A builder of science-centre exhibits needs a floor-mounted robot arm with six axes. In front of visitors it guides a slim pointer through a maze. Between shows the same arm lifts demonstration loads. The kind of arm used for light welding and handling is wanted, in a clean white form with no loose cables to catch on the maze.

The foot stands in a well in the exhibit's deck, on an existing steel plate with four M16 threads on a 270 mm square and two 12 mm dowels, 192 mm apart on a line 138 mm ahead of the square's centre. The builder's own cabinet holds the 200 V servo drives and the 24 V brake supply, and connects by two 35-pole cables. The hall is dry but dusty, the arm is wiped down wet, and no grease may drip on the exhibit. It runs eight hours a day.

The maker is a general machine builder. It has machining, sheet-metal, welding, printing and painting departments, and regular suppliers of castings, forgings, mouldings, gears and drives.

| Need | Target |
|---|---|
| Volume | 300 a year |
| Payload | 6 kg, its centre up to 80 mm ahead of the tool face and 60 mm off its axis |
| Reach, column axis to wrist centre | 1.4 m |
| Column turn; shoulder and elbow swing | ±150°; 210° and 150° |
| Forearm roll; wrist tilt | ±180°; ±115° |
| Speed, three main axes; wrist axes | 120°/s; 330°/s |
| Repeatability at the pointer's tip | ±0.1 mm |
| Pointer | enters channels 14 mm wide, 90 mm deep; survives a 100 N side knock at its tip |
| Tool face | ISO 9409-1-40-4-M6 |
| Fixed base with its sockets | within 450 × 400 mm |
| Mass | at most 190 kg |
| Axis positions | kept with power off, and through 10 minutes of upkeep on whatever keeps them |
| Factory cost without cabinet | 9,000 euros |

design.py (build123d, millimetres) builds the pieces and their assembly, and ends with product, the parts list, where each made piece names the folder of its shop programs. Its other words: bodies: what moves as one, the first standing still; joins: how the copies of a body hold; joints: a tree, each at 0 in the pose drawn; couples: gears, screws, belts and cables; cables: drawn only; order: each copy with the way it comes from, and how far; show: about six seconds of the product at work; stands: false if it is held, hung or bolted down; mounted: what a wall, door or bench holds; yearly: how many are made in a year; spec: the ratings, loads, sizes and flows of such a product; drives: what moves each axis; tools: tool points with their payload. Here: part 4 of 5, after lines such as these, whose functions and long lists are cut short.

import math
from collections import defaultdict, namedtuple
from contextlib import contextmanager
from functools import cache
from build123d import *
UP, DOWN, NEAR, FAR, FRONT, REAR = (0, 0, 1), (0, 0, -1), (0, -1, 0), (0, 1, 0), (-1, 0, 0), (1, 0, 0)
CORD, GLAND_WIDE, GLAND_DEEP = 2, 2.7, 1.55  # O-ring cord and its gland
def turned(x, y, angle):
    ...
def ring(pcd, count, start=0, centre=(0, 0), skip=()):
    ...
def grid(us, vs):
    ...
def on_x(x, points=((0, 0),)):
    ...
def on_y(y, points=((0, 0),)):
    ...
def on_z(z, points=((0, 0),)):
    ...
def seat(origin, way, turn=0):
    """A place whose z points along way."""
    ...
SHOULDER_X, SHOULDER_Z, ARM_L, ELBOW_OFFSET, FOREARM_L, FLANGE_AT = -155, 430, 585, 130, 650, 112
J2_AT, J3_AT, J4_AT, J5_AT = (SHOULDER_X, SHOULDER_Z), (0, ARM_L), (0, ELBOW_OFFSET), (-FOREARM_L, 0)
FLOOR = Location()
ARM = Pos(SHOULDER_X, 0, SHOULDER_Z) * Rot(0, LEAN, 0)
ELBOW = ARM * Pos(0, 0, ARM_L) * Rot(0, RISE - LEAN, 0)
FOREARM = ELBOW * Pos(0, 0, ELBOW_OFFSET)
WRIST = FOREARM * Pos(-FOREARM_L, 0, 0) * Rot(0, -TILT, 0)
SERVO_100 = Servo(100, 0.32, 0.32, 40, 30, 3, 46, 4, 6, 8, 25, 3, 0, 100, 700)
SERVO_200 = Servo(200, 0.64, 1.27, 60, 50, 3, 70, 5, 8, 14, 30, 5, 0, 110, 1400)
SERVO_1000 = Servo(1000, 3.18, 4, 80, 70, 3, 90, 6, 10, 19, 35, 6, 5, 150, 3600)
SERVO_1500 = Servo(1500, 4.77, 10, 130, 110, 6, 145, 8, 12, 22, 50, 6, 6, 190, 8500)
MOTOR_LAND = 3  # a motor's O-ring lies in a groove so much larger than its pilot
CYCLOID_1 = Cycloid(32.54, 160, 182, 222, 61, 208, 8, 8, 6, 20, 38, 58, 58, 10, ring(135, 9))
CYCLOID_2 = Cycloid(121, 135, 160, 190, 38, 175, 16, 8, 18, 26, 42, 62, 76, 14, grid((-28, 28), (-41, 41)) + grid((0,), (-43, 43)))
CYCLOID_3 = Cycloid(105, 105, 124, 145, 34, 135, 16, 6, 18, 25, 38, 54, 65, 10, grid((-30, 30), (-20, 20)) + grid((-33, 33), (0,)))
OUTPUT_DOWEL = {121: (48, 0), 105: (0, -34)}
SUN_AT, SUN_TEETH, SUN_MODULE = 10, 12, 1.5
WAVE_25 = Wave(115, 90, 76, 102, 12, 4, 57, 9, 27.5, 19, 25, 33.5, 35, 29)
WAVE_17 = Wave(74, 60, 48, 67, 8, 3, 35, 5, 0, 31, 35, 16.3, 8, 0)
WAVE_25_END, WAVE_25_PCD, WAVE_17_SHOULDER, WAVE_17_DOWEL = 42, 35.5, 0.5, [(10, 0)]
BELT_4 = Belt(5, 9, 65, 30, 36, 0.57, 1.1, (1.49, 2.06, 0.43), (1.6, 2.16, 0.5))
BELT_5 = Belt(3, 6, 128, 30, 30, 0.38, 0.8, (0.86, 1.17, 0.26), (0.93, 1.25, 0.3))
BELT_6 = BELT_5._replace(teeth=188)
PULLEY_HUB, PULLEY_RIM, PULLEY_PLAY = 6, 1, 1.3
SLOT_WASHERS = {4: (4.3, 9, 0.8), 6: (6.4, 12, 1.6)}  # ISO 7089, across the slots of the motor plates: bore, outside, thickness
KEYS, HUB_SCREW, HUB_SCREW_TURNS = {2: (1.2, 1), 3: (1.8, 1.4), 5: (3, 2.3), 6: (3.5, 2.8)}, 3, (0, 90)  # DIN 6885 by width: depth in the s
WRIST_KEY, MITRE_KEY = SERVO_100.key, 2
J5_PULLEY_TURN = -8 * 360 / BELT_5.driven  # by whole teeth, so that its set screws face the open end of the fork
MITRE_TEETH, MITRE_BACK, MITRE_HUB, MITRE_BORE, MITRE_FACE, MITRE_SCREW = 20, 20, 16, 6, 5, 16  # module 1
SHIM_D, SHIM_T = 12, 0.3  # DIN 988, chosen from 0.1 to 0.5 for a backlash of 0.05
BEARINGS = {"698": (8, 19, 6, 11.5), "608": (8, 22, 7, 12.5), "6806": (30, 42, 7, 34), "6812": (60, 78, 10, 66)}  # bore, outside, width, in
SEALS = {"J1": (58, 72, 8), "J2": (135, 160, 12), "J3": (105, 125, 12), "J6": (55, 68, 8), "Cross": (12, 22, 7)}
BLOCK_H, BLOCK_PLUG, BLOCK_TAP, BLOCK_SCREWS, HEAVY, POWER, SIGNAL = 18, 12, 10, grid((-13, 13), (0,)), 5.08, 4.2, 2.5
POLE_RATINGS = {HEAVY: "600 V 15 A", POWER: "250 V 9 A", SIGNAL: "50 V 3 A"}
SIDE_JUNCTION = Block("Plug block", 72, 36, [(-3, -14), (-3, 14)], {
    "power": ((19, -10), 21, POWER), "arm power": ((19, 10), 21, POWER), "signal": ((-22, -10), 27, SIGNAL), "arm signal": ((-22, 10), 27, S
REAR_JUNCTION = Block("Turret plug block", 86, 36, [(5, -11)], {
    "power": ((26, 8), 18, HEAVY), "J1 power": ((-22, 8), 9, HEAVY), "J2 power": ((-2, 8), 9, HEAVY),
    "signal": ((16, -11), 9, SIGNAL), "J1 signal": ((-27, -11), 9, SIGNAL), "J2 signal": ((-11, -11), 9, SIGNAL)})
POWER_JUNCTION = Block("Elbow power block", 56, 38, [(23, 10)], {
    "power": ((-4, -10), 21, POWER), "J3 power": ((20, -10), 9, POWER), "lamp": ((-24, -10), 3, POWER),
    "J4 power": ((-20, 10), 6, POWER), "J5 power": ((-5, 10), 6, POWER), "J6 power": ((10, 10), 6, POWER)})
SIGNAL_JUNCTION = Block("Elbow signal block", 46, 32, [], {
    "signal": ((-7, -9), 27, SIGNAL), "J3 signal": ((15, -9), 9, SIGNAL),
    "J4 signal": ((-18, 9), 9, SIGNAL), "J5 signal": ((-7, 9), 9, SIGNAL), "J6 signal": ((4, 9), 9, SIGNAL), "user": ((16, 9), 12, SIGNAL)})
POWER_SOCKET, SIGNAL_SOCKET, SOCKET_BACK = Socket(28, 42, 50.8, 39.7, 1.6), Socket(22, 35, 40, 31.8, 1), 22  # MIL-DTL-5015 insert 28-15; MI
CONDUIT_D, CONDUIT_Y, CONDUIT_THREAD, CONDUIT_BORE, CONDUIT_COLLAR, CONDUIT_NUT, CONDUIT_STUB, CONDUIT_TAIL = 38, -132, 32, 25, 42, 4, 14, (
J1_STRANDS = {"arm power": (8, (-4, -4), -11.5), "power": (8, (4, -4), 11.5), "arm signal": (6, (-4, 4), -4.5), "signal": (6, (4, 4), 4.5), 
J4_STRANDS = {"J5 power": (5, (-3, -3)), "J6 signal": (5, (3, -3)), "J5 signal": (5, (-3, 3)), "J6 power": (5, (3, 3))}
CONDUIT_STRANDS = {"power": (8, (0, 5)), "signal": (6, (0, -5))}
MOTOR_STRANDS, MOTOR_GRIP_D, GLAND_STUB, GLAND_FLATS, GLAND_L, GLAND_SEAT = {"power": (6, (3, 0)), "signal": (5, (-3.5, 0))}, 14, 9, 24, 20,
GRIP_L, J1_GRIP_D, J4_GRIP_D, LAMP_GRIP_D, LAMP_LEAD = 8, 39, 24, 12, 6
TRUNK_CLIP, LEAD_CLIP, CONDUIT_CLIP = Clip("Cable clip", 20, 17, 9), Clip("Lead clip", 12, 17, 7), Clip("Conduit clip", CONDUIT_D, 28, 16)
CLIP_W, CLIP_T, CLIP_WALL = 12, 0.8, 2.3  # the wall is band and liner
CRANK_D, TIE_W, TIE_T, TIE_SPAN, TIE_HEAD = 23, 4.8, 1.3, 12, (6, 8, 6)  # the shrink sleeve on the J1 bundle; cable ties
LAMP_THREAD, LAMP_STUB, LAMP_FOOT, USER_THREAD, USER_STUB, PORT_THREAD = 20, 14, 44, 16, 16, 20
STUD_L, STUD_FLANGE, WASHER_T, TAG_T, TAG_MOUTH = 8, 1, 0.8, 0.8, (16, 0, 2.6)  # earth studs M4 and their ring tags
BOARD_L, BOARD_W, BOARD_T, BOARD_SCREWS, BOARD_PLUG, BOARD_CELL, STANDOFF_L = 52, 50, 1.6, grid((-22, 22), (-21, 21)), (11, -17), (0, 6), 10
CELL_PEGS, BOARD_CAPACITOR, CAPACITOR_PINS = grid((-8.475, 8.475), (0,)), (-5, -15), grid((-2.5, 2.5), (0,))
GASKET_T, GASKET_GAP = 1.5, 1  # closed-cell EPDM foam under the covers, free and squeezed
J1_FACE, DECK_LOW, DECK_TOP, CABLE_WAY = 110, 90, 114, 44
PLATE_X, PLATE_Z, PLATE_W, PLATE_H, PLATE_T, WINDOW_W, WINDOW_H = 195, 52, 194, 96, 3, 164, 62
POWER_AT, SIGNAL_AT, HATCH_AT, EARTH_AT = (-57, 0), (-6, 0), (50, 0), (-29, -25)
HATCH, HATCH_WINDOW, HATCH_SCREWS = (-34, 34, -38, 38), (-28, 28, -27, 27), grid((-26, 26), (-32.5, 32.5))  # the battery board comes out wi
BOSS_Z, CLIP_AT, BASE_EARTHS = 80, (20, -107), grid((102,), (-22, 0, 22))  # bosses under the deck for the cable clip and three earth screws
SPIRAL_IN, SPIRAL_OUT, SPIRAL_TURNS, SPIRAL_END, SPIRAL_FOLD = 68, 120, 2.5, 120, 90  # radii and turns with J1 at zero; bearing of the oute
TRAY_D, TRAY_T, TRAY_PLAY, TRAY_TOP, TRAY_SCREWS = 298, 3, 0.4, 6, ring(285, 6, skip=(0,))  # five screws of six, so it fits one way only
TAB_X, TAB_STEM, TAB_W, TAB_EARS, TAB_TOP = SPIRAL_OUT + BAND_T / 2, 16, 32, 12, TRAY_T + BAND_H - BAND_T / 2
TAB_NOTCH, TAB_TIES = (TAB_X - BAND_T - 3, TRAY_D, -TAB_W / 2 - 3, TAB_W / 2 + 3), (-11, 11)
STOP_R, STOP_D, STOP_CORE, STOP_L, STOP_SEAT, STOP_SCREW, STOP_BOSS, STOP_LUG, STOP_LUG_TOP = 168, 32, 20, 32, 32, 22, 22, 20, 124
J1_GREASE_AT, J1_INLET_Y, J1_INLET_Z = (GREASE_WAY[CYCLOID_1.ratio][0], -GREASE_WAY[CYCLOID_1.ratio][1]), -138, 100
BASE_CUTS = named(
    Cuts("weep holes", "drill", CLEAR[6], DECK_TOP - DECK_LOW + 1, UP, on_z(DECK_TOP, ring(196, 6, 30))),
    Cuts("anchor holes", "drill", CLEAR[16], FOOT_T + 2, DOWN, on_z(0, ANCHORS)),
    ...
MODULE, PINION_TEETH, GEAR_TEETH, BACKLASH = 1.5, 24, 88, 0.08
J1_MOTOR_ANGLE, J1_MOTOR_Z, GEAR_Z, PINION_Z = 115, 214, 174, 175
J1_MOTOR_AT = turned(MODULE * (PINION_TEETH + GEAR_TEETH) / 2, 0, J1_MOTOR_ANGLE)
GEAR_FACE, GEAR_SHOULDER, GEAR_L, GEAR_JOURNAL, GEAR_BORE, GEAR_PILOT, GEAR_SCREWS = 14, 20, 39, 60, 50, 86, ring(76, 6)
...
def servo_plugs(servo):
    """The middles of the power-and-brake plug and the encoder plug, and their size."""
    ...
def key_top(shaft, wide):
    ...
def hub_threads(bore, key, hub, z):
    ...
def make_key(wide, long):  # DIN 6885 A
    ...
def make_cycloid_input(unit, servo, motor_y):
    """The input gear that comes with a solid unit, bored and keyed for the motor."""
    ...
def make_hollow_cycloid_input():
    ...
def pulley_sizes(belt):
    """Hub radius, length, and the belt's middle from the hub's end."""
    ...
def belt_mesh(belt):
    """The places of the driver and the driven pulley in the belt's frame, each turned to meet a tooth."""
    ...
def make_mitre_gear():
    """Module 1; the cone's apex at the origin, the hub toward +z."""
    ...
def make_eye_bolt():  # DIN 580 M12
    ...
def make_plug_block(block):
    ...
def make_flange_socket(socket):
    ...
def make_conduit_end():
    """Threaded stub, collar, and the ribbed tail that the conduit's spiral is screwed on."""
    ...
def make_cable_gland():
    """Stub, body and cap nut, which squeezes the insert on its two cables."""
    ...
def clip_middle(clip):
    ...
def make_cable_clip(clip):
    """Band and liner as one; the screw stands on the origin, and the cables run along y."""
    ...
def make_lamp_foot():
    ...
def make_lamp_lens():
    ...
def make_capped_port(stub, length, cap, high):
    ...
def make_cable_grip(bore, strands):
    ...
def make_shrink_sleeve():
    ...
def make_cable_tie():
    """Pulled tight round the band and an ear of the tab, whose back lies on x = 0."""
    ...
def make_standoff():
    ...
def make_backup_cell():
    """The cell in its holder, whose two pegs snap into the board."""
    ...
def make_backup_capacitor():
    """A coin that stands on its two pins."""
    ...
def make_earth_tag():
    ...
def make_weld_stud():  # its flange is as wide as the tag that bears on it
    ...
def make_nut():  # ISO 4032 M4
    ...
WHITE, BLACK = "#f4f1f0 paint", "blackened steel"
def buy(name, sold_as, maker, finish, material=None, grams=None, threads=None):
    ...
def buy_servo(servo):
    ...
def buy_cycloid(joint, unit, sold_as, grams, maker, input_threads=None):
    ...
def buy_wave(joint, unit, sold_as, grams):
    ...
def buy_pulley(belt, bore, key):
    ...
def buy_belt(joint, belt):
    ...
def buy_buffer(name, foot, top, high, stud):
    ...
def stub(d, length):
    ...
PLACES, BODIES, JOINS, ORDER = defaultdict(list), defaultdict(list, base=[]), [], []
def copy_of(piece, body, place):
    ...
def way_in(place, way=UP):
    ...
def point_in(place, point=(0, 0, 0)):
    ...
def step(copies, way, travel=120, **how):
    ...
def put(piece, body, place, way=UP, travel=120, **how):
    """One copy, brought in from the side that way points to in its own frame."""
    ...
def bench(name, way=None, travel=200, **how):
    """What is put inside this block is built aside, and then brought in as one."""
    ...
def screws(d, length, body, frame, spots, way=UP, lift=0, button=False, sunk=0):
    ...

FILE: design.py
def screws_into(cut, length, grip, body, frame, **how):
    return screws(cut.d, length, body, frame, cut.spots, cut.way, grip, **how)


def slot_screws(d, length, body, frame, spots, way, lift=0):
    """The screws that clamp a motor plate by its slots, each on its washer."""
    sizes = SLOT_WASHERS[d]
    piece = buy(f"Washer M{d}", f"ISO7089 M{d}", (make_sleeve, *sizes), "zinc steel")
    step([copy_of(piece, body, frame * seat(spot, way) * Pos(0, 0, lift)) for spot in spots], way_in(frame, way), 12)
    screws(d, length, body, frame, spots, way, lift + sizes[2])


def set_screw(d, length, body, place, tip, z, way=REAR):
    piece = buy(f"Set screw M{d}x{length}", f"ISO4026 M{d}x{length}", (make_set_screw, d, length), BLACK)
    put(piece, body, place * seat((way[0] * (tip + length), 0, z), way), travel=length + 3)


def hub_screws(body, place, shaft, key, z, turns=HUB_SCREW_TURNS):
    """A hub's two set screws; the one on x bears on the key."""
    for turn in turns:
        set_screw(HUB_SCREW, 4, body, place * Rot(0, 0, turn), shaft / 2 if turn else key_top(shaft, key), z)


def parallel_key(key, body, shaft_at):
    sold_as = f"parallel key DIN6885 A {key.wide} x {key.wide} x {key.long}, steel C45"
    put(buy(f"Key {key.wide}x{key.long}", sold_as, (make_key, key.wide, key.long), "bright steel", "steel C45"), body, shaft_at * seat((key.floor, 0, key.z), REAR, 90), travel=10)


def grease_plugs(cut, body, frame):
    piece = buy("Grease plug", "taper screw plug DIN906 M10x1, steel, hexagon socket 5", (make_set_screw, 10, 8), BLACK, "mild steel S235", 3.9, [thread(10, (0, 0, 0), (0, 0, -8), True, 1)])
    step([copy_of(piece, body, frame * seat(spot, cut.way)) for spot in cut.spots], way_in(frame, cut.way), 15)


def o_ring(bore, body, face, way=UP):
    """In the gland under the face."""
    return put(buy(f"O-ring {bore}", f"ORING {bore}x{CORD}", (make_o_ring, bore), "black rubber"), body, face * Pos(0, 0, -GLAND_DEEP / 2), way, 20)


def shaft_seal(joint, body, place, housing, way=UP):
    sizes = SEALS[joint]
    piece = buy(f"{joint} shaft seal", "rotary shaft seal {} x {} x {}, type A, nbr".format(*sizes), (make_shaft_seal, *sizes), "black rubber", "rubber NBR")
    JOINS.append([put(piece, body, place, way, 30), housing, "press"])


def bearing(size, place, way, outer_body, housing, inner_body, shaft):
    """Sealed on both sides. With no housing named, the outer ring slides in its seat."""
    sold_as = (f"ball bearing {size}," if len(size) == 3 else "thin section bearing") + " {} x {} x {}, radial, 2RS".format(*BEARINGS[size])
    outer = copy_of(buy(f"Bearing {size} outer ring", sold_as, (make_outer_ring, size), "steel", "bearing steel"), outer_body, place)
    inner = copy_of(buy(f"Bearing {size} inner ring", sold_as, (make_inner_ring, size), "steel", "bearing steel"), inner_body, place)
    step([outer, inner], way_in(place, way), 40)
    JOINS.extend([[outer, housing, "press"]] * bool(housing) + [[inner, shaft, "press"]])


def dowel(body, place, home, length=16):
    JOINS.append([put(buy(f"Dowel 6x{length}", f"ISO2338 6x{length}", (make_dowel, 6, length), "steel"), body, place * Pos(0, 0, -8), travel=20), home, "press"])


def motor(servo, body, place, rotor_body, rotor_place=None):
    case, rotor = buy_servo(servo)
    return step([copy_of(case, body, place), copy_of(rotor, rotor_body, rotor_place or place)], way_in(place, DOWN), 60)


def plug_block(block, body, place):
    holes = tapped(4, BLOCK_SCREWS, 0, BLOCK_TAP) + [thread(4, (x, block.wide / 2, BLOCK_H / 2), (x, block.wide / 2 - BLOCK_TAP, BLOCK_H / 2)) for x, _ in BLOCK_SCREWS]
    _, poles, pitches = zip(*block.plugs.values())
    sold_as = f"harness connector block with keyed plugs of {', '.join(map(str, poles))} poles, {POLE_RATINGS[max(pitches)]} a pole"
    put(buy(block.name, sold_as, (make_plug_block, block), "dark grey plastic", "PA6-GF30", 70, holes), body, place, travel=70)


def earth_tag(body, place, **how):
    """One lead's tag under its toothed washer; gives the place on top of them."""
    put(buy("Earth tag", "ring terminal M4 for the earth wire", (make_earth_tag,), "tin", "copper"), body, place, travel=12, **how)
    put(buy("Earth washer", "serrated lock washer DIN 6798 A 4.3", (make_sleeve, 4.3, 8, WASHER_T), "zinc steel", "spring steel"), body, place * Pos(0, 0, TAG_T), travel=12, **how)
    return place * Pos(0, 0, TAG_T + WASHER_T)


def earth_stud(body, place, cover):
    """A stud on the inside of a cover, with its tag, washer and nut."""
    piece = buy("Earth stud", f"earthing weld stud M4 x {STUD_L} with a wide flange, steel 4.8, copper plated", (make_weld_stud,), "copper", "mild steel S235", None, [thread(4, (0, 0, STUD_FLANGE), (0, 0, STUD_L), True)])
    JOINS.append([put(piece, body, place, travel=10), cover, "weld"])
    top = earth_tag(body, place * Pos(0, 0, STUD_FLANGE))
    put(buy("Earth nut", "ISO4032 M4", (make_nut,), "zinc steel"), body, top, travel=12)


def earth_screw(body, place, **how):
    """A tag on a bare spot face inside a casting."""
    screws(4, 8, body, earth_tag(body, place, **how), on_z(0))


def cable_grip(name, bore, strands, body, place, home, way=UP, **how):
    piece = buy(f"{name} cable grip", f"split rubber strain-relief cable clamp insert for a {bore} bore", (make_cable_grip, bore, list(strands)), "black rubber", "rubber")
    JOINS.append([put(piece, body, place, way, 60, **how), home, "press"])


def cable_gland(body, place):
    piece = buy("Cable gland", "cable gland M20x1.5, IP68, for a two-hole insert", (make_cable_gland,), "black plastic", "PA6", 9, stub(PORT_THREAD, GLAND_STUB))
    cable_grip("Motor", MOTOR_GRIP_D, MOTOR_STRANDS.values(), body, place * Pos(0, 0, GLAND_L - GRIP_L - 2), put(piece, body, place, travel=15))


def conduit_end(body, place):
    piece = buy("Conduit end", "straight conduit fitting M32x1.5 with a ribbed tail", (make_conduit_end,), "black plastic", "PA6-GF30", 15, stub(CONDUIT_THREAD, CONDUIT_STUB))
    cable_grip("Conduit", CONDUIT_BORE, CONDUIT_STRANDS.values(), body, place * Pos(0, 0, -GRIP_L), put(piece, body, place, travel=16))


def cable_clip(clip, body, place, travel=20):
    put(buy(clip.name, f"cushioned cable clamp for a {clip.d} bundle, with a long foot for an M5 screw", (make_cable_clip, clip), "zinc steel", "steel DC01", clip.grams), body, place, travel=travel)
    screws(5, 10, body, place, on_z(2 * CLIP_T), button=True)


def gasket(name, body, face):
    put(f"{name} gasket", body, face * Pos(0, 0, (GASKET_GAP - GASKET_T) / 2), travel=30)


def output_screws(d, length, cut):
    """The screws that hold the upper arm on a reducer's output, each on its washer."""
    sizes = WASHERS[d]
    piece = buy(f"Washer M{d}", "hardened washer {} x {} x {}, 300 HV".format(*sizes), (make_sleeve, *sizes), BLACK, "steel C45")
    step([copy_of(piece, "upper arm", ARM * seat(spot, NEAR)) for spot in cut.spots], NEAR, 40)
    screws(d, length, "upper arm", ARM, cut.spots, NEAR, sizes[2])


def main_drive(joint, unit, servo, sold_as, grams, cuts, body, frame, centre, link_body, link_frame, motor_turn):
    """Reducer, seal ring and motor of J2 or J3 in their drum."""
    motor_y = cuts["motor gland"].spots[0][1]
    case, output, gear = buy_cycloid(joint, unit, sold_as, grams, (make_cycloid_input, unit, servo, motor_y))
    drum_face, unit_at, output_at = frame * seat(*on_y(DRUM_Y, [centre]), NEAR), frame * seat(*on_y(OUTPUT_Y, [centre]), FAR), link_frame * seat((0, OUTPUT_Y, 0), FAR)
    with bench(f"{joint} reducer", NEAR, 180):
        _, carrier = step([copy_of(case, body, unit_at), copy_of(output, link_body, output_at)], NEAR)
        dowel(link_body, link_frame * seat(*on_y(OUTPUT_Y, [OUTPUT_DOWEL[unit.ratio]]), NEAR), carrier)
    screws_into(cuts["case screws"], 30 if unit.screw == 8 else 25, unit.seat - unit.flange, body, frame)
    o_ring(unit.od + 4, body, drum_face)
    with bench(f"{joint} ring", NEAR, 110):
        shaft_seal(joint, body, drum_face * Pos(0, 0, SEALS[joint][2] - 3) * Rot(180, 0, 0), put(f"{joint} seal ring", body, drum_face))
    screws_into(cuts["ring screws"], 12, RING_T - 4.5, body, frame)
    o_ring(unit.out - 10, link_body, output_at * Rot(180, 0, 0))
    o_ring(servo.pilot + MOTOR_LAND, body, frame * seat(*on_y(motor_y, [centre]), FAR))
    with bench(f"{joint} motor", FAR, 130):
        face = frame * seat(*on_y(motor_y, [centre]), NEAR)
        pair = motor(servo, body, face * Rot(0, 0, motor_turn), f"{joint} rotor", face)
        put(gear, f"{joint} rotor", unit_at, DOWN, 60)
        screws(servo.centre, 60, f"{joint} rotor", unit_at, on_z(SUN_AT), DOWN)
    screws_into(cuts["motor screws"], 25 if servo.screw == 8 else 20, servo.flange, body, frame)
    grease_plugs(cuts["grease outlet"], body, frame)
    return pair


def belt_motor(joint, servo, belt, plate, thick, body, face, belt_at, motor_turn, **how):
    """A motor on its slotted plate, with its pulley; face is the motor's flange, and the shaft points along the belt's z."""
    _, length, middle = pulley_sizes(belt)
    pulley_at = belt_at * belt_mesh(belt)[0] * Pos(0, 0, -middle)
    with bench(f"{joint} motor", way_in(face), 130, **how):
        put(plate, body, face)
        pair = motor(servo, body, face * Rot(0, 0, motor_turn), f"{joint} rotor", pulley_at * Pos(0, 0, length - servo.reach))
        screws(servo.screw, servo.flange + thick, body, face, on_z(-servo.flange, ring(servo.pcd, 4, 45)), DOWN)
        pulley = put(buy_pulley(belt, servo.shaft, servo.key), f"{joint} rotor", pulley_at, travel=30)
        hub_screws(f"{joint} rotor", pulley_at, servo.shaft, servo.key, PULLEY_HUB / 2)
    return pair, pulley


def belt_height(servo, belt):
    """From a motor's flange to the middle of its belt."""
    _, length, middle = pulley_sizes(belt)
    return servo.reach - length + middle


def mitre_gear(body, place):
    put(buy("Mesh shim", f"shim ring DIN 988 {MITRE_BORE} x {SHIM_D} x {SHIM_T}", (make_sleeve, MITRE_BORE, SHIM_D, SHIM_T), "steel", "spring steel"), body, place * Pos(0, 0, MITRE_BACK), DOWN, 20)
    parallel_key(GEAR_KEY, body, place)
    sold_as = f"mitre gear module 1, {MITRE_TEETH} teeth, bore {MITRE_BORE}, hardened, with a {MITRE_KEY} mm keyway and two set screw holes"
    gear = put(buy("Mitre gear", sold_as, (make_mitre_gear,), "steel", "steel C45", 16, hub_threads(MITRE_BORE, MITRE_KEY, MITRE_HUB / 2, MITRE_SCREW)), body, place, DOWN, 20)
    hub_screws(body, place, 2 * STUB_R, MITRE_KEY, MITRE_SCREW)
    return gear


def zero_plate(body, place):
    put("Zero plate", body, place, travel=10)
    screws(3, 8, body, place, on_z(ZERO_T, grid((0,), ZERO_SCREWS)))


def bends(points, radii):
    """Points and directions along straight runs that are joined by bends of those radii."""
    points = [Vector(p) for p in points]
    ways = [(b - a).normalized() for a, b in zip(points, points[1:])]
    stations = [(points[0], ways[0])]
    for corner, radius, before, after in zip(points[1:], radii, ways, ways[1:]):
        angle = math.radians(before.get_angle(after))
        start, inward, steps = corner - before * radius * math.tan(angle / 2), (after - before * before.dot(after)).normalized(), math.ceil(angle / 0.6)
        for turn in [angle * k / steps for k in range(steps + 1)]:
            stations.append((start + (before * math.sin(turn) + inward * (1 - math.cos(turn))) * radius, before * math.cos(turn) + inward * math.sin(turn)))
    return stations + [(points[-1], ways[-1])]


def lay(points, radii, across):
    """Places along a bundle of cables that bends without twisting; z runs along it, and x starts as across."""
    places, across = [], Vector(across)
    for point, way in bends(points, radii):
        before = Plane(places[-1]).z_dir if places else way
        across -= (before + way) * (across.dot(way) / (1 + before.dot(way)))
        places.append(Plane(point, across, way).location)
    return places


# Free lengths between the grips: a spiral in the base, 1.5 m for J1, which only bends, and a coil in the neck, 0.8 m for J4, at under 300 degrees a metre
COIL_FROM, COIL_TO, COIL_CORNER, COIL_CORNERS = -190, -230, 42, 16
CLIP_Y, CLIP_Z = CLIP_AT[1] + TRUNK_CLIP.reach, BOSS_Z - clip_middle(TRUNK_CLIP).Z
SERVICE_X, SERVICE_Y, SERVICE_BEND = 76, 42, 32  # past the clip, a bow above the spiral lets the connector plate come 80 mm off
RISER_TOP = turned(SPIRAL_OUT, 0, SPIRAL_END + SPIRAL_FOLD)  # from the tab the bundle climbs along the wall to the clip's height
RISER_CORNER = ((SPIRAL_OUT ** 2 - RISER_TOP[1] * CLIP_Y) / RISER_TOP[0], CLIP_Y)
J1_BOW = lay(on_z(CLIP_Z, [(SERVICE_X + SERVICE_BEND + 2, SERVICE_Y), (SERVICE_X, SERVICE_Y), (SERVICE_X, CLIP_Y), RISER_CORNER, RISER_TOP]), [SERVICE_BEND] * 3, UP)
J1_CRANK = lay(CRANK, [CRANK_BEND] * 2, UP)
COIL = [(COIL_FROM + (COIL_TO - COIL_FROM) * k / (COIL_CORNERS - 1), *turned(COIL_CORNER, 0, 60 * k)) for k in range(COIL_CORNERS)]
J4_COIL = lay([(HUB_FROM, 0, 0), (COIL_FROM + 32, 0, 0), (COIL_FROM + 14, 21, -21), *COIL, (COIL_TO - 14, -21, -21), (COIL_TO - 32, 0, 0), (BEAM_WEB_X - 1, 0, 0)],
              [20] * 3 + [35] * (COIL_CORNERS - 2) + [20, 20, 24], FAR)
MOTORS, PULLEYS = {}, {}

# ---------------------------------------------------------------- base and J1
PLATE_AT = seat((PLATE_X + GASKET_GAP, 0, PLATE_Z), REAR)
HATCH_PLACE = PLATE_AT * Pos(*HATCH_AT, PLATE_T + GASKET_GAP)
BOARD_PLACE = HATCH_PLACE * Pos(0, 0, -STANDOFF_L) * Rot(0, 180, 0)
PLATE_STUD = PLATE_AT * Pos(*EARTH_AT, 0) * Rot(180, 0, 0)
ONWARD_TAG, SUPPLY_TAG, PLATE_TAG = [seat(spot, DOWN) for spot in BASE_CUTS["earth screws"].spots]
J1_AT = Pos(0, 0, J1_FACE)

TRAY_AT = Pos(0, 0, TRAY_TOP - TRAY_T) * Rot(0, 0, SPIRAL_END)
GEAR_AT = Pos(0, 0, GEAR_Z) * Rot(0, 0, J1_MOTOR_ANGLE)
PINION_TURN = Rot(0, 0, J1_MOTOR_ANGLE + 180 / PINION_TEETH)
put("Base", "base", FLOOR)
JOINS.append([put("J1 guide tube", "base", Pos(0, 0, J1_FACE - TUBE_1.thick), travel=40), "Base-1", "press"])
for place in (ONWARD_TAG, SUPPLY_TAG, PLATE_TAG):
    earth_screw("base", place)
cable_clip(TRUNK_CLIP, "base", seat((*CLIP_AT, BOSS_Z), DOWN, 90), 90)
o_ring(BASE_CUTS["grease gland"].d - 2 * CORD, "base", Pos(*J1_GREASE_AT, J1_FACE))
grease_plugs(BASE_CUTS["grease inlet"], "base", FLOOR)
with bench("turret with J1", UP, 130):
    put("Turret", "turret", FLOOR)
    cable_grip("J1", J1_GRIP_D, [(CRANK_D, (0, 0))], "turret", Pos(0, 0, J1_GRIP_Z), "Turret-1", path=[[0, 0, 25], [0, -230, 0]])
    shaft_seal("J1", "turret", seat((0, 0, J1_SEAL_TOP), DOWN), "Turret-1")
    o_ring(CYCLOID_1.pilot, "turret", seat((0, 0, J1_SEAT), DOWN))
    with bench("J1 reducer", DOWN, 90):
        parts = buy_cycloid("J1", CYCLOID_1, "cycloidal reducer, hollow, with its own lip seals, size 50, 32.54 to 1, 490 N m", (3900, 8300, 800), (make_hollow_cycloid_input,), tapped(5, GEAR_SCREWS, GEAR_Z + 2 - J1_FACE, CYCLOID_1.length))
        step([copy_of(parts[0], "turret", J1_AT), copy_of(parts[1], "base", J1_AT), copy_of(parts[2], "centre gear", J1_AT * Rot(0, 0, J1_MOTOR_ANGLE))], UP)
        put("Centre gear", "centre gear", GEAR_AT)
        screws(5, 18, "centre gear", GEAR_AT, on_z(GEAR_FACE, GEAR_SCREWS))
        bearing("6812", Pos(0, 0, J1_BEARING_Z), UP, "turret", None, "centre gear", "Centre gear-1")
        o_ring(CYCLOID_1.out - 10, "base", J1_AT * Rot(180, 0, 0))
    screws_into(TURRET_CUTS["J1 case screws"], 30, CYCLOID_1.seat - CYCLOID_1.flange, "turret", FLOOR)
    with bench("J1 stop", DOWN, 40):
        place = seat((-STOP_R, 0, SKIRT_LOW), DOWN)
        put("J1 stop core", "turret", place)
        buy("J1 stop bush", f"polyurethane bush {STOP_CORE} x {STOP_D} x {STOP_L - 2}, 90 Shore A", (make_sleeve, STOP_CORE - 0.6, STOP_D, STOP_L - 2), "black rubber", "TPU")
        JOINS.append([put("J1 stop bush", "turret", place * Pos(0, 0, 1), travel=35), "J1 stop core-1", "press"])
    set_screw(5, 12, "turret", place, STOP_GROOVE_D / 2, -STOP_SCREW, FRONT)
screws(10, 35, "base", FLOOR, on_z(DECK_LOW + 2, CYCLOID_1.bolts), DOWN)
buy("Shrink sleeve", "heat-shrink sleeve 40/12, medium wall, glue-lined polyolefin, 270 long", (make_shrink_sleeve,), "black plastic", "LDPE")
JOINS.append([put("Shrink sleeve", "turret", FLOOR, DOWN, 230), "J1 cable grip-1", "press"])
with bench("cable tray", DOWN, 60):
    put("Cable tray", "base", TRAY_AT)
    buy("Cable tie", f"cable tie {TIE_W} x 160, polyamide", (make_cable_tie,), "black plastic", "PA6")
    for y in TAB_TIES:
        JOINS.append([put("Cable tie", "base", TRAY_AT * Pos(TAB_X + TRAY_T, y, TRAY_T), in_place="tied"), "Cable tray-1", "tie"])
screws_into(BASE_CUTS["tray screws"], 10, TRAY_T, "base", FLOOR, button=True)
gasket("Connector", "base", PLATE_AT * Pos(0, 0, -GASKET_GAP))
with bench("connector plate", REAR, 60):
    earth_stud("base", PLATE_STUD, put("Connector plate", "base", PLATE_AT))
    for name, socket, rating, grams, at in (("Power socket", POWER_SOCKET, "250 V 13 A", 130, POWER_AT), ("Signal socket", SIGNAL_SOCKET, "50 V 5 A", 90, SIGNAL_AT)):
        put(buy(name, f"circular flange connector, keyed, shell {socket.shell}, 35 poles, {rating}", (make_flange_socket, socket), "grey steel", "zinc", grams), "base", PLATE_AT * Pos(*at, PLATE_T), travel=30)
        screws(3, 6, "base", PLATE_AT, on_z(PLATE_T + 3, about(at, socket_screws(socket))))
screws_into(BASE_CUTS["plate screws"], 12, PLATE_T + GASKET_GAP, "base", FLOOR, button=True)
gasket("Battery", "base", HATCH_PLACE * Pos(0, 0, -GASKET_GAP))
with bench("battery hatch", REAR, 60):
    put("Battery hatch", "base", HATCH_PLACE)
    buy("Standoff", "brass board pillar M3 x 10, tapped through", (make_standoff,), "brass", "brass", 1.8, tapped(3, [(0, 0)], 0, STANDOFF_L))
    step([copy_of("Standoff", "base", HATCH_PLACE * Pos(spot)) for spot in on_z(-STANDOFF_L, BOARD_SCREWS)], FRONT, 30)
    screws(3, 6, "base", HATCH_PLACE, on_z(SHEET, BOARD_SCREWS))
    with bench("battery board", FRONT, 30):
        put("Battery board", "base", BOARD_PLACE)
        buy("Backup capacitor", "double-layer capacitor 1 F, 5.5 V, upright, with two pins", (make_backup_capacitor,), "black plastic", "PA6", 8)
        buy("Backup cell", "lithium cell 3.6 V, size 1/2 AA, with a snap-in board holder", (make_backup_cell,), "black plastic", "PA6", 13)
        for part, spot in (("Backup capacitor", BOARD_CAPACITOR), ("Backup cell", BOARD_CELL)):  # the pins are soldered as well
            JOINS.append([put(part, "base", BOARD_PLACE * Pos(*spot, BOARD_T), travel=30), "Battery board-1", "press"])
    screws(3, 6, "base", BOARD_PLACE, on_z(BOARD_T, BOARD_SCREWS))
screws(4, 6, "base", HATCH_PLACE, on_z(SHEET, HATCH_SCREWS), button=True)

# ---------------------------------------------------------------- turret and J2
J1_MOTOR_PLACE = seat((*J1_MOTOR_AT, J1_MOTOR_Z), DOWN)
SIDE_BLOCK, SIDE_STUD = seat(*on_y(SIDE_Y - GASKET_GAP, [SIDE_BLOCK_AT]), FAR, -SIDE_BLOCK_TURN), seat(*on_y(SIDE_Y - GASKET_GAP, [SIDE_STUD_AT]), FAR, 90)
REAR_BLOCK = seat((LID_MOUTH[1] - REAR_JUNCTION.wide / 2, 0, REAR_BLOCK_Z), UP, -90)
REAR_BLOCK_TAG, TURRET_TAG, SIDE_BLOCK_TAG = [seat(spot, UP, turn) for spot, turn in zip(TURRET_CUTS["earth tag screws"].spots, (0, 200, 200))]
GLANDS = {joint: seat(spot, FAR) for joint, spot in zip([*MOTOR_GLANDS, "J3"], TURRET_CUTS["gland threads"].spots + ELBOW_CUTS["J3 gland thread"].spots)}
LEAD_CLIP_PLACES = [seat(spot, way, 90) for _, spot, way in LEAD_CLIPS]
SHOULDER_MOUTH = seat(SHOULDER_GLAND, SHOULDER_GLAND_WAY, 180)
o_ring(SERVO_1000.pilot + MOTOR_LAND, "turret", Pos(*J1_MOTOR_AT, J1_MOTOR_Z))
with bench("J1 motor", UP, 60):
    MOTORS["J1"] = motor(SERVO_1000, "turret", J1_MOTOR_PLACE, "J1 rotor", Pos(*J1_MOTOR_AT, J1_MOTOR_Z) * PINION_TURN * Rot(180, 0, 0))
    put("J1 pinion", "J1 rotor", Pos(*J1_MOTOR_AT, PINION_Z) * PINION_TURN, DOWN, 40)
    set_screw(5, 6, "J1 rotor", Pos(*J1_MOTOR_AT, PINION_Z) * PINION_TURN, SERVO_1000.shaft / 2, PINION_SCREW, FRONT)
screws_into(TURRET_CUTS["J1 motor screws"], 20, SERVO_1000.flange, "turret", FLOOR)
grease_plugs(TURRET_CUTS["J1 grease outlet"], "turret", FLOOR)
MOTORS["J2"] = main_drive("J2", CYCLOID_2, SERVO_1500, "cycloidal reducer, size 40, 121 to 1, 412 N m", (3300, 5800, 250), TURRET_CUTS, "turret", FLOOR, J2_AT, "upper arm", ARM, -90)
conduit_end("turret", SHOULDER_MOUTH)
gasket("Turret side", "turret", side_plane(SIDE_Y).location)
with bench("side cover", NEAR, 60):
    earth_stud("turret", SIDE_STUD, put("Turret side cover", "turret", side_plane(SIDE_Y - GASKET_GAP).location))
    plug_block(SIDE_JUNCTION, "turret", SIDE_BLOCK)
    screws(4, 10, "turret", SIDE_BLOCK, on_z(-SHEET, BLOCK_SCREWS), DOWN, button=True)
screws_into(TURRET_CUTS["side cover screws"], 10, SHEET + GASKET_GAP, "turret", FLOOR, button=True)
screws_into(TURRET_CUTS["transport screws"], 12, 0, "turret", FLOOR)
screws_into(TURRET_CUTS["earth screw"], 8, 0, "turret", FLOOR)
for place in (REAR_BLOCK_TAG, TURRET_TAG, SIDE_BLOCK_TAG):
    earth_screw("turret", place)
screws_into(TURRET_CUTS["clip screw"], 10, 0, "turret", FLOOR, button=True)
plug_block(REAR_JUNCTION, "turret", REAR_BLOCK)
screws(4, 16, "turret", FLOOR, TURRET_CUTS["block screws"].spots, REAR)
for joint in MOTOR_GLANDS:
    cable_gland("turret", GLANDS[joint])
for place in LEAD_CLIP_PLACES:
    cable_clip(LEAD_CLIP, "turret", place)
gasket("Turret lid", "turret", Pos(0, 0, REAR_BOX_TOP))
put("Turret lid", "turret", Pos(0, 0, REAR_BOX_TOP + GASKET_GAP), travel=20)
screws_into(TURRET_CUTS["lid screws"], 10, SHEET + GASKET_GAP, "turret", FLOOR, button=True)
for place in (Pos(BUFFER_AT), FRONT_STOP):
    put(buy_buffer("J2 buffer", 42, 27, BUFFER_H, 8), "turret", place, travel=20)
buy("Eye bolt", "eye bolt DIN580 M12, 340 kg, steel C15E, yellow zinc-plated", (make_eye_bolt,), "brass", "forged steel C15E", 163, [thread(12, (0, 0, 0), (0, 0, -20.5), True)])
step([copy_of("Eye bolt", "turret", seat(NEAR_EYE, UP, 92)), copy_of("Eye bolt", "turret", Pos(FAR_EYE))], UP, 25)

# ---------------------------------------------------------------- upper arm
with bench("upper arm", NEAR, 100):
    put("Upper arm", "upper arm", ARM)
    for gland in (ARM_CUTS[name] for name in ("J2 gland", "J3 gland", "inlet glands")):
        for spot in gland.spots:
            o_ring(gland.d - 2 * CORD, "upper arm", ARM * seat(spot, FAR))
output_screws(14, 35, ARM_CUTS["J2 screws"])
grease_plugs(ARM_CUTS["grease inlets"], "upper arm", ARM)
for name in ("J2 front stop", "J3 front stop"):
    put(buy_buffer("Arm buffer", 24, 18, 14, 6), "upper arm", ARM * seat(*ARM_CUTS[name].spots, FRONT), travel=15)
put(buy_buffer("J3 pad", 26, 24, 14, 6), "upper arm", ARM * seat(*ARM_CUTS["J3 rear stop"].spots, REAR), travel=15)

# ---------------------------------------------------------------- elbow, J3 and J4
J4_UNIT = FOREARM * seat((J4_SEAT, 0, 0), FRONT)
J4_MOTOR_PLACE = ELBOW * seat((J4_PLATE_X + J4_PLATE_T, *J4_MOTOR_AT), FRONT)
J4_BELT = J4_MOTOR_PLACE * Pos(0, 0, belt_height(SERVO_200, BELT_4)) * Rot(0, 0, J4_BELT_ANGLE)
J4_INPUT = J4_BELT * belt_mesh(BELT_4)[1] * Pos(0, 0, J4_PLATE_X + J4_PLATE_T - belt_height(SERVO_200, BELT_4) - J4_SEAT)
REAR_FACE = ELBOW * seat((ELBOW_REAR, 0, 0), REAR)
POWER_BLOCK, SIGNAL_BLOCK = [Pos(SHELF_AT) * seat((*at, SHELF_T), UP, 90) for at in (POWER_BLOCK_AT, SIGNAL_BLOCK_AT)]
ELBOW_MOUTH, ELBOW_TAG, ELBOW_GRIP = seat(ELBOW_GLAND, ELBOW_GLAND_WAY), seat(ELBOW_EARTH, REAR, -90), seat((J4_PLATE_X + GRIP_L, *J4_AT), FRONT)
with bench("elbow", path=[[0, 13, 0], way_in(ELBOW, (0, 0, 200))]):
    put("Elbow housing", "elbow", ELBOW)
    MOTORS["J3"] = main_drive("J3", CYCLOID_3, SERVO_1000, "cycloidal reducer, size 20, 105 to 1, 167 N m", (1600, 2950, 170), ELBOW_CUTS, "elbow", ELBOW, (0, 0), "upper arm", ARM * Pos(0, 0, ARM_L), 0)
    conduit_end("elbow", ELBOW * ELBOW_MOUTH)
    cable_gland("elbow", ELBOW * GLANDS["J3"])
    with bench("J4 reducer", way_in(J4_UNIT), 80):
        parts = buy_wave("J4", WAVE_25, "strain wave reducer, hollow unit 25 with raised output, 50 to 1, 39 N m", (1430, 450, 200))
        step([copy_of(parts[0], "elbow", J4_UNIT), copy_of(parts[1], "forearm", J4_UNIT), copy_of(parts[2], "J4 input", J4_INPUT)], way_in(J4_UNIT))
        place = J4_INPUT * Pos(0, 0, PULLEY_4_PILOT - WAVE_25.end) * Rot(180, 0, 0)
        put("J4 pulley", "J4 input", place, travel=20)
        screws(3, 16, "J4 input", place, PULLEY_4_CUTS["screw holes"].spots)
    screws_into(ELBOW_CUTS["J4 case screws"], 16, WAVE_25.flange, "elbow", ELBOW)
    put(buy_belt("J4", BELT_4), "elbow", J4_BELT, path=[way_in(ELBOW, (20, 0, 0)), [0, -200, 0]])
    into_the_belt = [[0, 5, 0], way_in(ELBOW, (11, 0, 0)), [0, -230, 0]]
    MOTORS["J4"], PULLEYS["J4"] = belt_motor("J4", SERVO_200, BELT_4, "J4 motor plate", J4_PLATE_T, "elbow", J4_MOTOR_PLACE, J4_BELT, -90, path=into_the_belt)
    put(buy("J4 spacer", f"steel spacer sleeve 6.4 x 13 x {J4_SPACER_L}", (make_sleeve, 6.4, 13, J4_SPACER_L), "zinc steel", "mild steel S235"), "elbow", ELBOW * seat(J4_POST_TOPS[0], REAR), FRONT, 60)
    for length, post in zip((35, 20), J4_POSTS):
        slot_screws(6, length, "elbow", ELBOW, on_x(J4_PLATE_X + J4_PLATE_T, [post]), REAR)
    cable_grip("J4", J4_GRIP_D, J4_STRANDS.values(), "elbow", ELBOW * ELBOW_GRIP, "J4 motor plate-1", path=[way_in(ELBOW, way) for way in ((30, 0, 0), (0, 0, 34), (120, 0, 0))])
    earth_screw("elbow", ELBOW * ELBOW_TAG, path=[way_in(ELBOW, way) for way in ((100, 0, 0), (0, 0, 20), (100, 0, 0))])
    put(buy("User socket", "user socket, 12 poles, 30 V 1.5 A, screw-in M16x1.5, with protective cap", (make_capped_port, USER_THREAD, USER_STUB, 24, 24), "black plastic", "PA6-GF30", 25, stub(USER_THREAD, USER_STUB)), "elbow", ELBOW * seat(USER_AT, TOP_WAY), travel=20)
    put(buy("Blanking plug", "blanking plug M20x1.5", (make_capped_port, PORT_THREAD, 9, 26, 3), "black plastic", "PA6", 4, stub(PORT_THREAD, 9)), "elbow", ELBOW * seat(PORT_AT, FRONT), travel=15)
output_screws(10, 30, ARM_CUTS["J3 screws"])
HUB_AT, NECK_AT = [FOREARM * seat((x, 0, 0), FRONT) for x in (HUB_FROM, NECK_FROM)]
put("J4 guide tube", "forearm", HUB_AT * Pos(0, 0, HUB_PILOT + TUBE_4.thick) * Rot(180, 0, 0), DOWN, 100)
put("J4 hub", "forearm", HUB_AT, travel=30)
screws(4, 16, "forearm", HUB_AT, HUB_CUTS["output screws"].spots)
dowel("forearm", NECK_AT * Pos(*NECK_DOWEL[0], 0), "J4 hub-1")
put("Forearm neck", "forearm", NECK_AT, travel=30)
screws_into(HUB_CUTS["neck screws"], 25, NECK_GRIP, "forearm", HUB_AT)
dowel("forearm", NECK_AT * Pos(*NECK_DOWEL[0], NECK_L), "Forearm neck-1")
for name in ("top clip hole", "bottom clip hole"):
    screws_into(NECK_CUTS[name], 10, 0, "forearm", NECK_AT, button=True)
for body, x in (("elbow", BARREL_FACE + ZERO_W / 2), ("forearm", HUB_FROM - ZERO_W / 2)):
    zero_plate(body, FOREARM * seat((x, -ZERO_FLAT, 0), NEAR))

# ---------------------------------------------------------------- forearm, J5 and J6
J5_UNIT, J6_UNIT, TOOL_AXIS = WRIST * seat((0, BEAM_SIDE, 0), NEAR), WRIST * seat((-J6_SEAT, 0, 0), FRONT), WRIST * seat((0, 0, 0), FRONT)
TRUNNION_AT = WRIST * seat((0, TRUNNION_Y, 0), NEAR)
WRIST_MOTORS = {"J5": FOREARM * seat((J5_MOTOR_X, MOTOR_Y, 0), FAR), "J6": FOREARM * seat((J6_MOTOR_X, -MOTOR_Y, 0), NEAR)}
WRIST_BELTS = {joint: face * Pos(0, 0, belt_height(SERVO_100, BELT_5)) * Rot(0, 0, 180) for joint, face in WRIST_MOTORS.items()}
CROSS_AT, J6_INPUT = WRIST * seat((0, 0, 0), NEAR, CROSS_TURN), TOOL_AXIS * Rot(0, 0, J6_INPUT_TURN)
WRIST_PULLEYS = {"J5": WRIST_BELTS["J5"] * belt_mesh(BELT_5)[1] * Pos(0, 0, -pulley_sizes(BELT_5)[2]) * Rot(0, 0, J5_PULLEY_TURN), "J6": CROSS_AT * Pos(0, 0, PULLEY_FROM)}

with bench("forearm", way_in(FOREARM, FRONT), 40):
    put("Forearm beam", "forearm", FOREARM)
    cable_grip("J4", J4_GRIP_D, J4_STRANDS.values(), "forearm", FOREARM * J4_COIL[-1], "Forearm beam-1", DOWN)
    with bench("wrist body", way_in(FOREARM, FRONT), 110):
        put("Wrist body", "wrist", WRIST)
        for name in ("grease inlet", "grease outlet"):
            grease_plugs(WRIST_CUTS[name], "wrist", WRIST)
        zero_plate("wrist", WRIST * seat(WRIST_ZERO_AT, NEAR))
    parts = buy_wave("J5", WAVE_17, "strain wave reducer, flat unit 17 with input shaft, 80 to 1, 22 N m", (340, 200, 90))
    cheek = FOREARM * seat((-FOREARM_L, BEAM_SIDE, 0), NEAR)
    with bench("J5 reducer", FAR, 50):
        step([copy_of(parts[0], "forearm", cheek), copy_of(parts[1], "wrist", J5_UNIT), copy_of(parts[2], "J5 input", WRIST_PULLEYS["J5"] * Pos(0, 0, BEAM_SIDE - PULLEY_FROM) * Rot(180, 0, 0))], FAR)
        dowel("wrist", J5_UNIT * Pos(*WAVE_17_DOWEL[0], WAVE_17.face), "J5 reducer output-1", 12)
    screws_into(BEAM_CUTS["far flange screws"], 12, WAVE_17.flange, "forearm", FOREARM)
    place = WRIST * seat((0, J5_FACE - J5_WEB, 0), NEAR)
    put("J5 clamp disc", "wrist", place, travel=90)
    screws(4, 16, "wrist", place, on_z(J5_DISC_T, J5_SCREWS))
    with bench("trunnion", NEAR, 70):
        put("Wrist trunnion", "wrist", TRUNNION_AT)
        o_ring(TRUNNION_GLAND_D, "wrist", TRUNNION_AT * Pos(0, 0, TRUNNION_GLAND_Z + GLAND_DEEP / 2), DOWN)
        bearing("6806", TRUNNION_AT * Pos(0, 0, TRUNNION_Y - SUPPORT_Y), UP, "forearm", None, "wrist", "Wrist trunnion-1")
        # The first bearing is pressed on the bare shaft, and goes into the trunnion under a sleeve on its outer ring.
        with bench("cross shaft", way_in(TRUNNION_AT, DOWN), 70):
            put("Cross shaft", "cross shaft", CROSS_AT)
            bearing("698", TRUNNION_AT * Pos(0, 0, -TRUNNION_IN), UP, "wrist", "Wrist trunnion-1", "cross shaft", "Cross shaft-1")
        # The second is pressed by both rings at once, with the shaft's gear end and the trunnion on a stepped anvil.
        bearing("698", TRUNNION_AT * Pos(0, 0, TRUNNION_OUT - SMALL_W), UP, "wrist", "Wrist trunnion-1", "cross shaft", "Cross shaft-1")
        shaft_seal("Cross", "wrist", TRUNNION_AT * seat((0, 0, -TRUNNION_IN), DOWN), "Wrist trunnion-1")
        CROSS_GEAR = mitre_gear("cross shaft", CROSS_AT)
    screws_into(WRIST_CUTS["trunnion screws"], 12, TRUNNION_T, "wrist", WRIST)
    put("Support cap", "forearm", FOREARM * seat((-FOREARM_L, -CHEEK_SEAT, 0), NEAR), travel=40)
    screws_into(BEAM_CUTS["near flange screws"], 12, WAVE_17.flange, "forearm", FOREARM)
    put("Shaft spacer", "cross shaft", CROSS_AT * Pos(0, 0, CROSS_OUTER), travel=30)
    parallel_key(PULLEY_KEY, "cross shaft", CROSS_AT)
    o_ring(J6_GLAND - 2 * CORD, "wrist", J6_UNIT)
    with bench("J6 reducer", way_in(J6_UNIT), 90):
        parts = buy_wave("J6", WAVE_17, "strain wave reducer, flat unit 17 with input shaft, 50 to 1, 16 N m", (340, 200, 90))
        step([copy_of(parts[0], "wrist", J6_UNIT), copy_of(parts[1], "flange", J6_UNIT), copy_of(parts[2], "J6 input", J6_INPUT * Pos(0, 0, J6_SEAT))], way_in(J6_UNIT))
        put("J6 drive shaft", "J6 input", J6_INPUT, DOWN, 30)
        hub_screws("J6 input", J6_INPUT, WAVE_17.shaft, WRIST_KEY, SLEEVE_SCREW, SLEEVE_TURNS)
        bearing("608", TOOL_AXIS * Pos(0, 0, J6_BEARING_AT), DOWN, "wrist", None, "J6 input", "J6 drive shaft-1")
        put("Shaft spacer", "J6 input", TOOL_AXIS * Pos(0, 0, GEAR_STOP), DOWN, 20)
        J6_GEAR = mitre_gear("J6 input", J6_INPUT)
    screws_into(WRIST_CUTS["J6 case screws"], 10, WAVE_17.flange, "wrist", WRIST)
    with bench("wrist cap", way_in(J6_UNIT), 40):
        shaft_seal("J6", "wrist", TOOL_AXIS * Pos(0, 0, CAP_TO) * Rot(180, 0, 0), put("Wrist cap", "wrist", TOOL_AXIS * Pos(0, 0, COLLAR_TO)), DOWN)
    screws_into(WRIST_CUTS["cap screws"], 20, CAP_GRIP, "wrist", WRIST)
    put("Tool flange", "flange", TOOL_AXIS * Pos(0, 0, FLANGE_FROM), travel=20)
    screws(4, 12, "flange", TOOL_AXIS * Pos(0, 0, FLANGE_FROM), FLANGE_CUTS["screw holes"].spots)
    for joint, belt, side, shaft in (("J5", BELT_5, "far", "J5 input"), ("J6", BELT_6, "near", "cross shaft")):
        MOTORS[joint], PULLEYS[joint] = belt_motor(joint, SERVO_100, belt, "Wrist motor plate", WRIST_PLATE_T, "forearm", WRIST_MOTORS[joint], WRIST_BELTS[joint], 0)
        PULLEYS[shaft] = put("Pulley 3M", shaft, WRIST_PULLEYS[joint], travel=30)
        hub_screws(shaft, WRIST_PULLEYS[joint], WAVE_17.shaft, WRIST_KEY, PULLEY_HUB / 2)
        put(buy_belt(joint, belt), "forearm", WRIST_BELTS[joint], in_place="wound")
        taps = BEAM_CUTS[f"{side} plate screws"]
        slot_screws(taps.d, 12, "forearm", FOREARM, taps.spots, taps.way, WRIST_PLATE_T)
screws_into(NECK_CUTS["beam screws"], 20, 10, "forearm", NECK_AT, sunk=30)

# ---------------------------------------------------------------- covers, lamp and probe
for side, way in (("far", FAR), ("near", NEAR)):
    face = FOREARM * seat((COVER_X, way[1] * BEAM_SIDE, 0), way)
    gasket("Forearm", "forearm", face)
    put("Forearm cover", "forearm", face * Pos(0, 0, GASKET_GAP), travel=40)
    screws_into(BEAM_CUTS[f"{side} cover screws"], 14, COVER_SEAT + GASKET_GAP, "forearm", FOREARM)
with bench("block shelf", path=[way_in(ELBOW, way) for way in ((0, -2, 0), (0, 0, 20), (13, 0, 0), (0, -8, 0), (70, 0, 0))]):
    put("Block shelf", "elbow", ELBOW * Pos(SHELF_AT))
    for junction, place in ((POWER_JUNCTION, ELBOW * POWER_BLOCK), (SIGNAL_JUNCTION, ELBOW * SIGNAL_BLOCK)):
        plug_block(junction, "elbow", place)
        screws(4, 10, "elbow", place, on_z(-SHELF_T, BLOCK_SCREWS), DOWN, button=True)
screws(5, 12, "elbow", ELBOW, ELBOW_CUTS["shelf screws"].spots, FAR, button=True)
gasket("Elbow rear", "elbow", REAR_FACE)
put("Elbow rear cover", "elbow", REAR_FACE * Pos(0, 0, GASKET_GAP), travel=20)
screws_into(ELBOW_CUTS["rear cover screws"], 12, SHEET + GASKET_GAP, "elbow", ELBOW, button=True)
gasket("Elbow side", "elbow", ELBOW * side_plane(BOX_Y).location)
put("Elbow cover", "elbow", ELBOW * Pos(0, -GASKET_GAP, 0), NEAR, 100)
screws_into(ELBOW_CUTS["cover screws"], 12, SHEET + GASKET_GAP, "elbow", ELBOW, button=True)
screws_into(ELBOW_CUTS["top screws"], 10, SHEET, "elbow", ELBOW, button=True)
LAMP, LAMP_PLACE = "servo-on signal lamp, LED 24 V 1 W, M20x1.5", ELBOW * seat(LAMP_AT, TOP_WAY)
step([copy_of(buy("Lamp foot", LAMP, (make_lamp_foot,), "nickel", "zinc", 50, stub(LAMP_THREAD, LAMP_STUB)), "elbow", LAMP_PLACE),
      copy_of(buy("Lamp lens", LAMP, (make_lamp_lens,), "#12241c plastic", "PC", 10), "elbow", LAMP_PLACE)], way_in(LAMP_PLACE), 30)
cable_grip("Lamp", LAMP_GRIP_D, [(LAMP_LEAD, (0, 0))], "elbow", ELBOW * seat(LAMP_LEAD_AT, TOP_WAY) * Pos(0, 0, -GRIP_L), "Elbow housing-1")
CONDUIT_CLIP_PLACE = ARM * seat(CONDUIT_CLIP_AT, NEAR)
cable_clip(CONDUIT_CLIP, "upper arm", CONDUIT_CLIP_PLACE, 70)
put("Harness cover", "upper arm", ARM * seat((0, ARM_TOP, ARM_MID), NEAR), travel=20)
screws_into(ARM_CUTS["cover screws"], 10, SHEET, "upper arm", ARM, button=True)
TOOL_FACE = TOOL_AXIS * Pos(0, 0, FLANGE_AT)
dowel("flange", TOOL_FACE * Pos(*TOOL_DOWEL[0], 0), "Tool flange-1", TOOL_DOWEL_L)
put("Probe holder", "flange", TOOL_FACE, travel=20)
screws(6, 16, "flange", TOOL_FACE, on_z(HOLDER_T, TOOL_SCREWS))
put("Probe", "flange", TOOL_FACE * Pos(0, 0, HOLDER_L), travel=20)


# ================================================================ cables
def run(d, body, frame, *points):
    return [[body, point_in(frame, point), way_in(frame, way)] for point, way in bends(points, [3.3 * d] * len(points))]


def station(body, frame, point, way=UP):
    return [body, point_in(frame, point), way_in(frame, tuple(Vector(way).normalized()))]


def cable(d, *runs, finish="black rubber"):
    CABLES.append({"d": d, "finish": finish, "through": [spot for spots in runs for spot in spots]})


def port(place, point, way=UP):
    """Where a lead ends, and the way that it leaves from there."""
    return Vector(point_in(place, point)), Vector(way_in(place, way))


def plug_port(block, place, name):
    return port(place, (*block.plugs[name][0], BLOCK_H + BLOCK_PLUG))


def earth_port(block, place, number=0):
    return port(place, (*block.earths[number], BLOCK_H))


def tag_port(place, lift=0):
    return port(place * Pos(0, 0, lift), TAG_MOUTH, REAR)


def motor_port(servo, place, number, way):
    """Plug 0 (power and brake) or 1 (encoder) of a motor, left along way."""
    plugs, size = servo_plugs(servo)
    return (place * Pos(plugs[number])).position + Vector(way) * size / 2, Vector(way)


def lead(body, name, d, start, end):
    """A lead's way from one port to another."""
    first, *corners, last = WAYS[body][name]
    return run(d, body, ELBOW if body == "elbow" else FLOOR, start[0], start[0] + start[1] * first, *corners, end[0] + end[1] * last, end[0])


def eased(share):
    return (1 - math.cos(math.pi * min(1, max(0, share)))) / 2


def in_spiral(name, angle):
    """A strand's point at that angle from the crank's foot. The bundle spreads into the band, and gathers again as it climbs past the tab."""
    _, (up, inward), level = J1_STRANDS[name]
    whole = 360 * SPIRAL_TURNS
    risen = eased((angle - whole) / SPIRAL_FOLD)
    gathered, flat = turned(1, 0, 90 * (eased(angle / SPIRAL_FOLD) - risen))
    radius = SPIRAL_IN + (SPIRAL_OUT - SPIRAL_IN) * min(1, angle / whole) - inward * gathered
    return Vector(*turned(radius, 0, SPIRAL_END - whole + angle), BAND_Z + (CLIP_Z - BAND_Z) * risen + up + (level - up) * flat)


def through_j1(name, start, end):
    """From a port in the base round the service bow, in along the spiral, and up through the sleeve to a port in the turret."""
    d, spot, _ = J1_STRANDS[name]
    spiral = [station("base", FLOOR, in_spiral(name, angle), in_spiral(name, angle - 1) - in_spiral(name, angle + 1))
              for angle in range(round(360 * SPIRAL_TURNS) + SPIRAL_FOLD, 0, -30)]
    return (lead("base", name, d, start, port(J1_BOW[0], spot, DOWN)) + [station("base", place, spot) for place in J1_BOW[1:-1]] + spiral
            + [station("turret", place, spot) for place in J1_CRANK[:-1]] + lead("turret", name, d, port(J1_CRANK[-1], spot), end))


def through_gland(body, joint, kind, start):
    """From a plug out through a motor's gland; gives that way, and the port outside."""
    d, spot = MOTOR_STRANDS[kind]
    return lead(body, f"{joint} {kind}", d, start, port(GLANDS[joint], spot, DOWN)), port(GLANDS[joint], (*spot, GLAND_L))


def along_conduit(y=0):
    """The conduit's way from its fitting on the turret to the one on the elbow; y sets a cable off its middle."""
    return [station("turret", SHOULDER_MOUTH, (0, y, CONDUIT_NUT)),
            *[station("upper arm", ARM * Pos(0, -y, 0), *spot) for spot in SHOULDER_BOW],
            station("upper arm", CONDUIT_CLIP_PLACE, clip_middle(CONDUIT_CLIP) + (0, 0, y), FAR),
            *[station("upper arm", ARM * Pos(0, -y, 0), *spot) for spot in ELBOW_BOW],
            station("elbow", ELBOW * ELBOW_MOUTH, (0, y, CONDUIT_NUT), DOWN)]


# The conduit is a polyurethane hose on a steel spiral, made to flex at a radius of one diameter. It is fixed at the turret, in the middle of the arm and at the elbow,
# and its cables are gripped in both fittings, so nothing slides. Its halves are 455 and 388 mm long for ways of 447 and 382 at the most; the rest bows out over the hubs.
# At the ends of J2 and J3 it bends to 76 and 86 mm, which is 9 diameters of the thicker cable
SHOULDER_BOW = [((64, -182, -39), (-2.5, -0.4, 1)), ((-2, -182, 34), (-0.3, 0.2, 1)), ((1, CONDUIT_Y, BOX_FROM), (0.3, 0.5, 1))]
ELBOW_BOW = [((3, CONDUIT_Y, BOX_TO), (0.25, -0.5, 1)), ((1, -151, ARM_L - 18), (-0.3, 0.15, 1))]
# Each lead's way between its two ports: how far it runs straight out of the first, its corners, and how far straight into the second
WAYS = {
    "base": {"arm power": (43, 28), "arm signal": (26, 32), "power": (40, 28), "signal": (24, 36), "earth": (16, (146, 5, 72), 30), "plate earth": (5, (126, 56, 22), 42),
             "supply earth": (61, 84)},
    "turret": {"arm power": (49, (-83, -44, 296), (5, -137, 247), 23), "arm signal": (59, (-70, -50, 301), (20, -98, 283), 1), "outer power": (51, (-75, -114, 216), 19),
               "outer signal": (58, (-20, -69, 220), 11), "power": (67, (64, -14, 245), (84, -16, 243), 28), "signal": (25, (46, -11, 239), (96, -19, 235), 22),
               "J1 power": (19, 4), "J1 power outside": (27, 21), "J1 signal": (12, 5), "J1 signal outside": (16, 18), "J2 power": (20, 12), "J2 power outside": (19, 3),
               "J2 power rising": (12, (-93, 128, 248), 7), "J2 signal": (15, 14), "J2 signal outside": (10, 5), "J2 signal rising": (15, (-94, 126, 238), 6),
               "earth": (21, (37, -19, 237), (83, -7, 228), 2), "rear block earth": (8, 2), "side block earth": (7, (60, -127, 235), (-32, -75, 223), (81, -9, 232), 4),
               "side cover earth": (18, 22)},
    "elbow": {"lamp": (11, 11), "outer power": (95, 41), "outer signal": (9, (32, -106, 189), 17), "user": (12, 22), "J3 power": (8, 10),
              "J3 power outside": (24, (118, 110, 117), 80), "J3 signal": (7, (45, 10, 176), 1), "J3 signal outside": (24, (117, 124, 111), 80), "J4 power": (14, 4),
              "J4 signal": (8, 12), "J5 power": (15, (-6, 6, 175), 8), "J5 signal": (50, 8), "J6 power": (38, 12), "J6 signal": (50, 14), "housing earth": (15, 15)}}
SOCKET_X, CABLES = PLATE_X + GASKET_GAP + PLATE_T - SOCKET_BACK, []
cable(CONDUIT_D, along_conduit(), finish="black plastic")
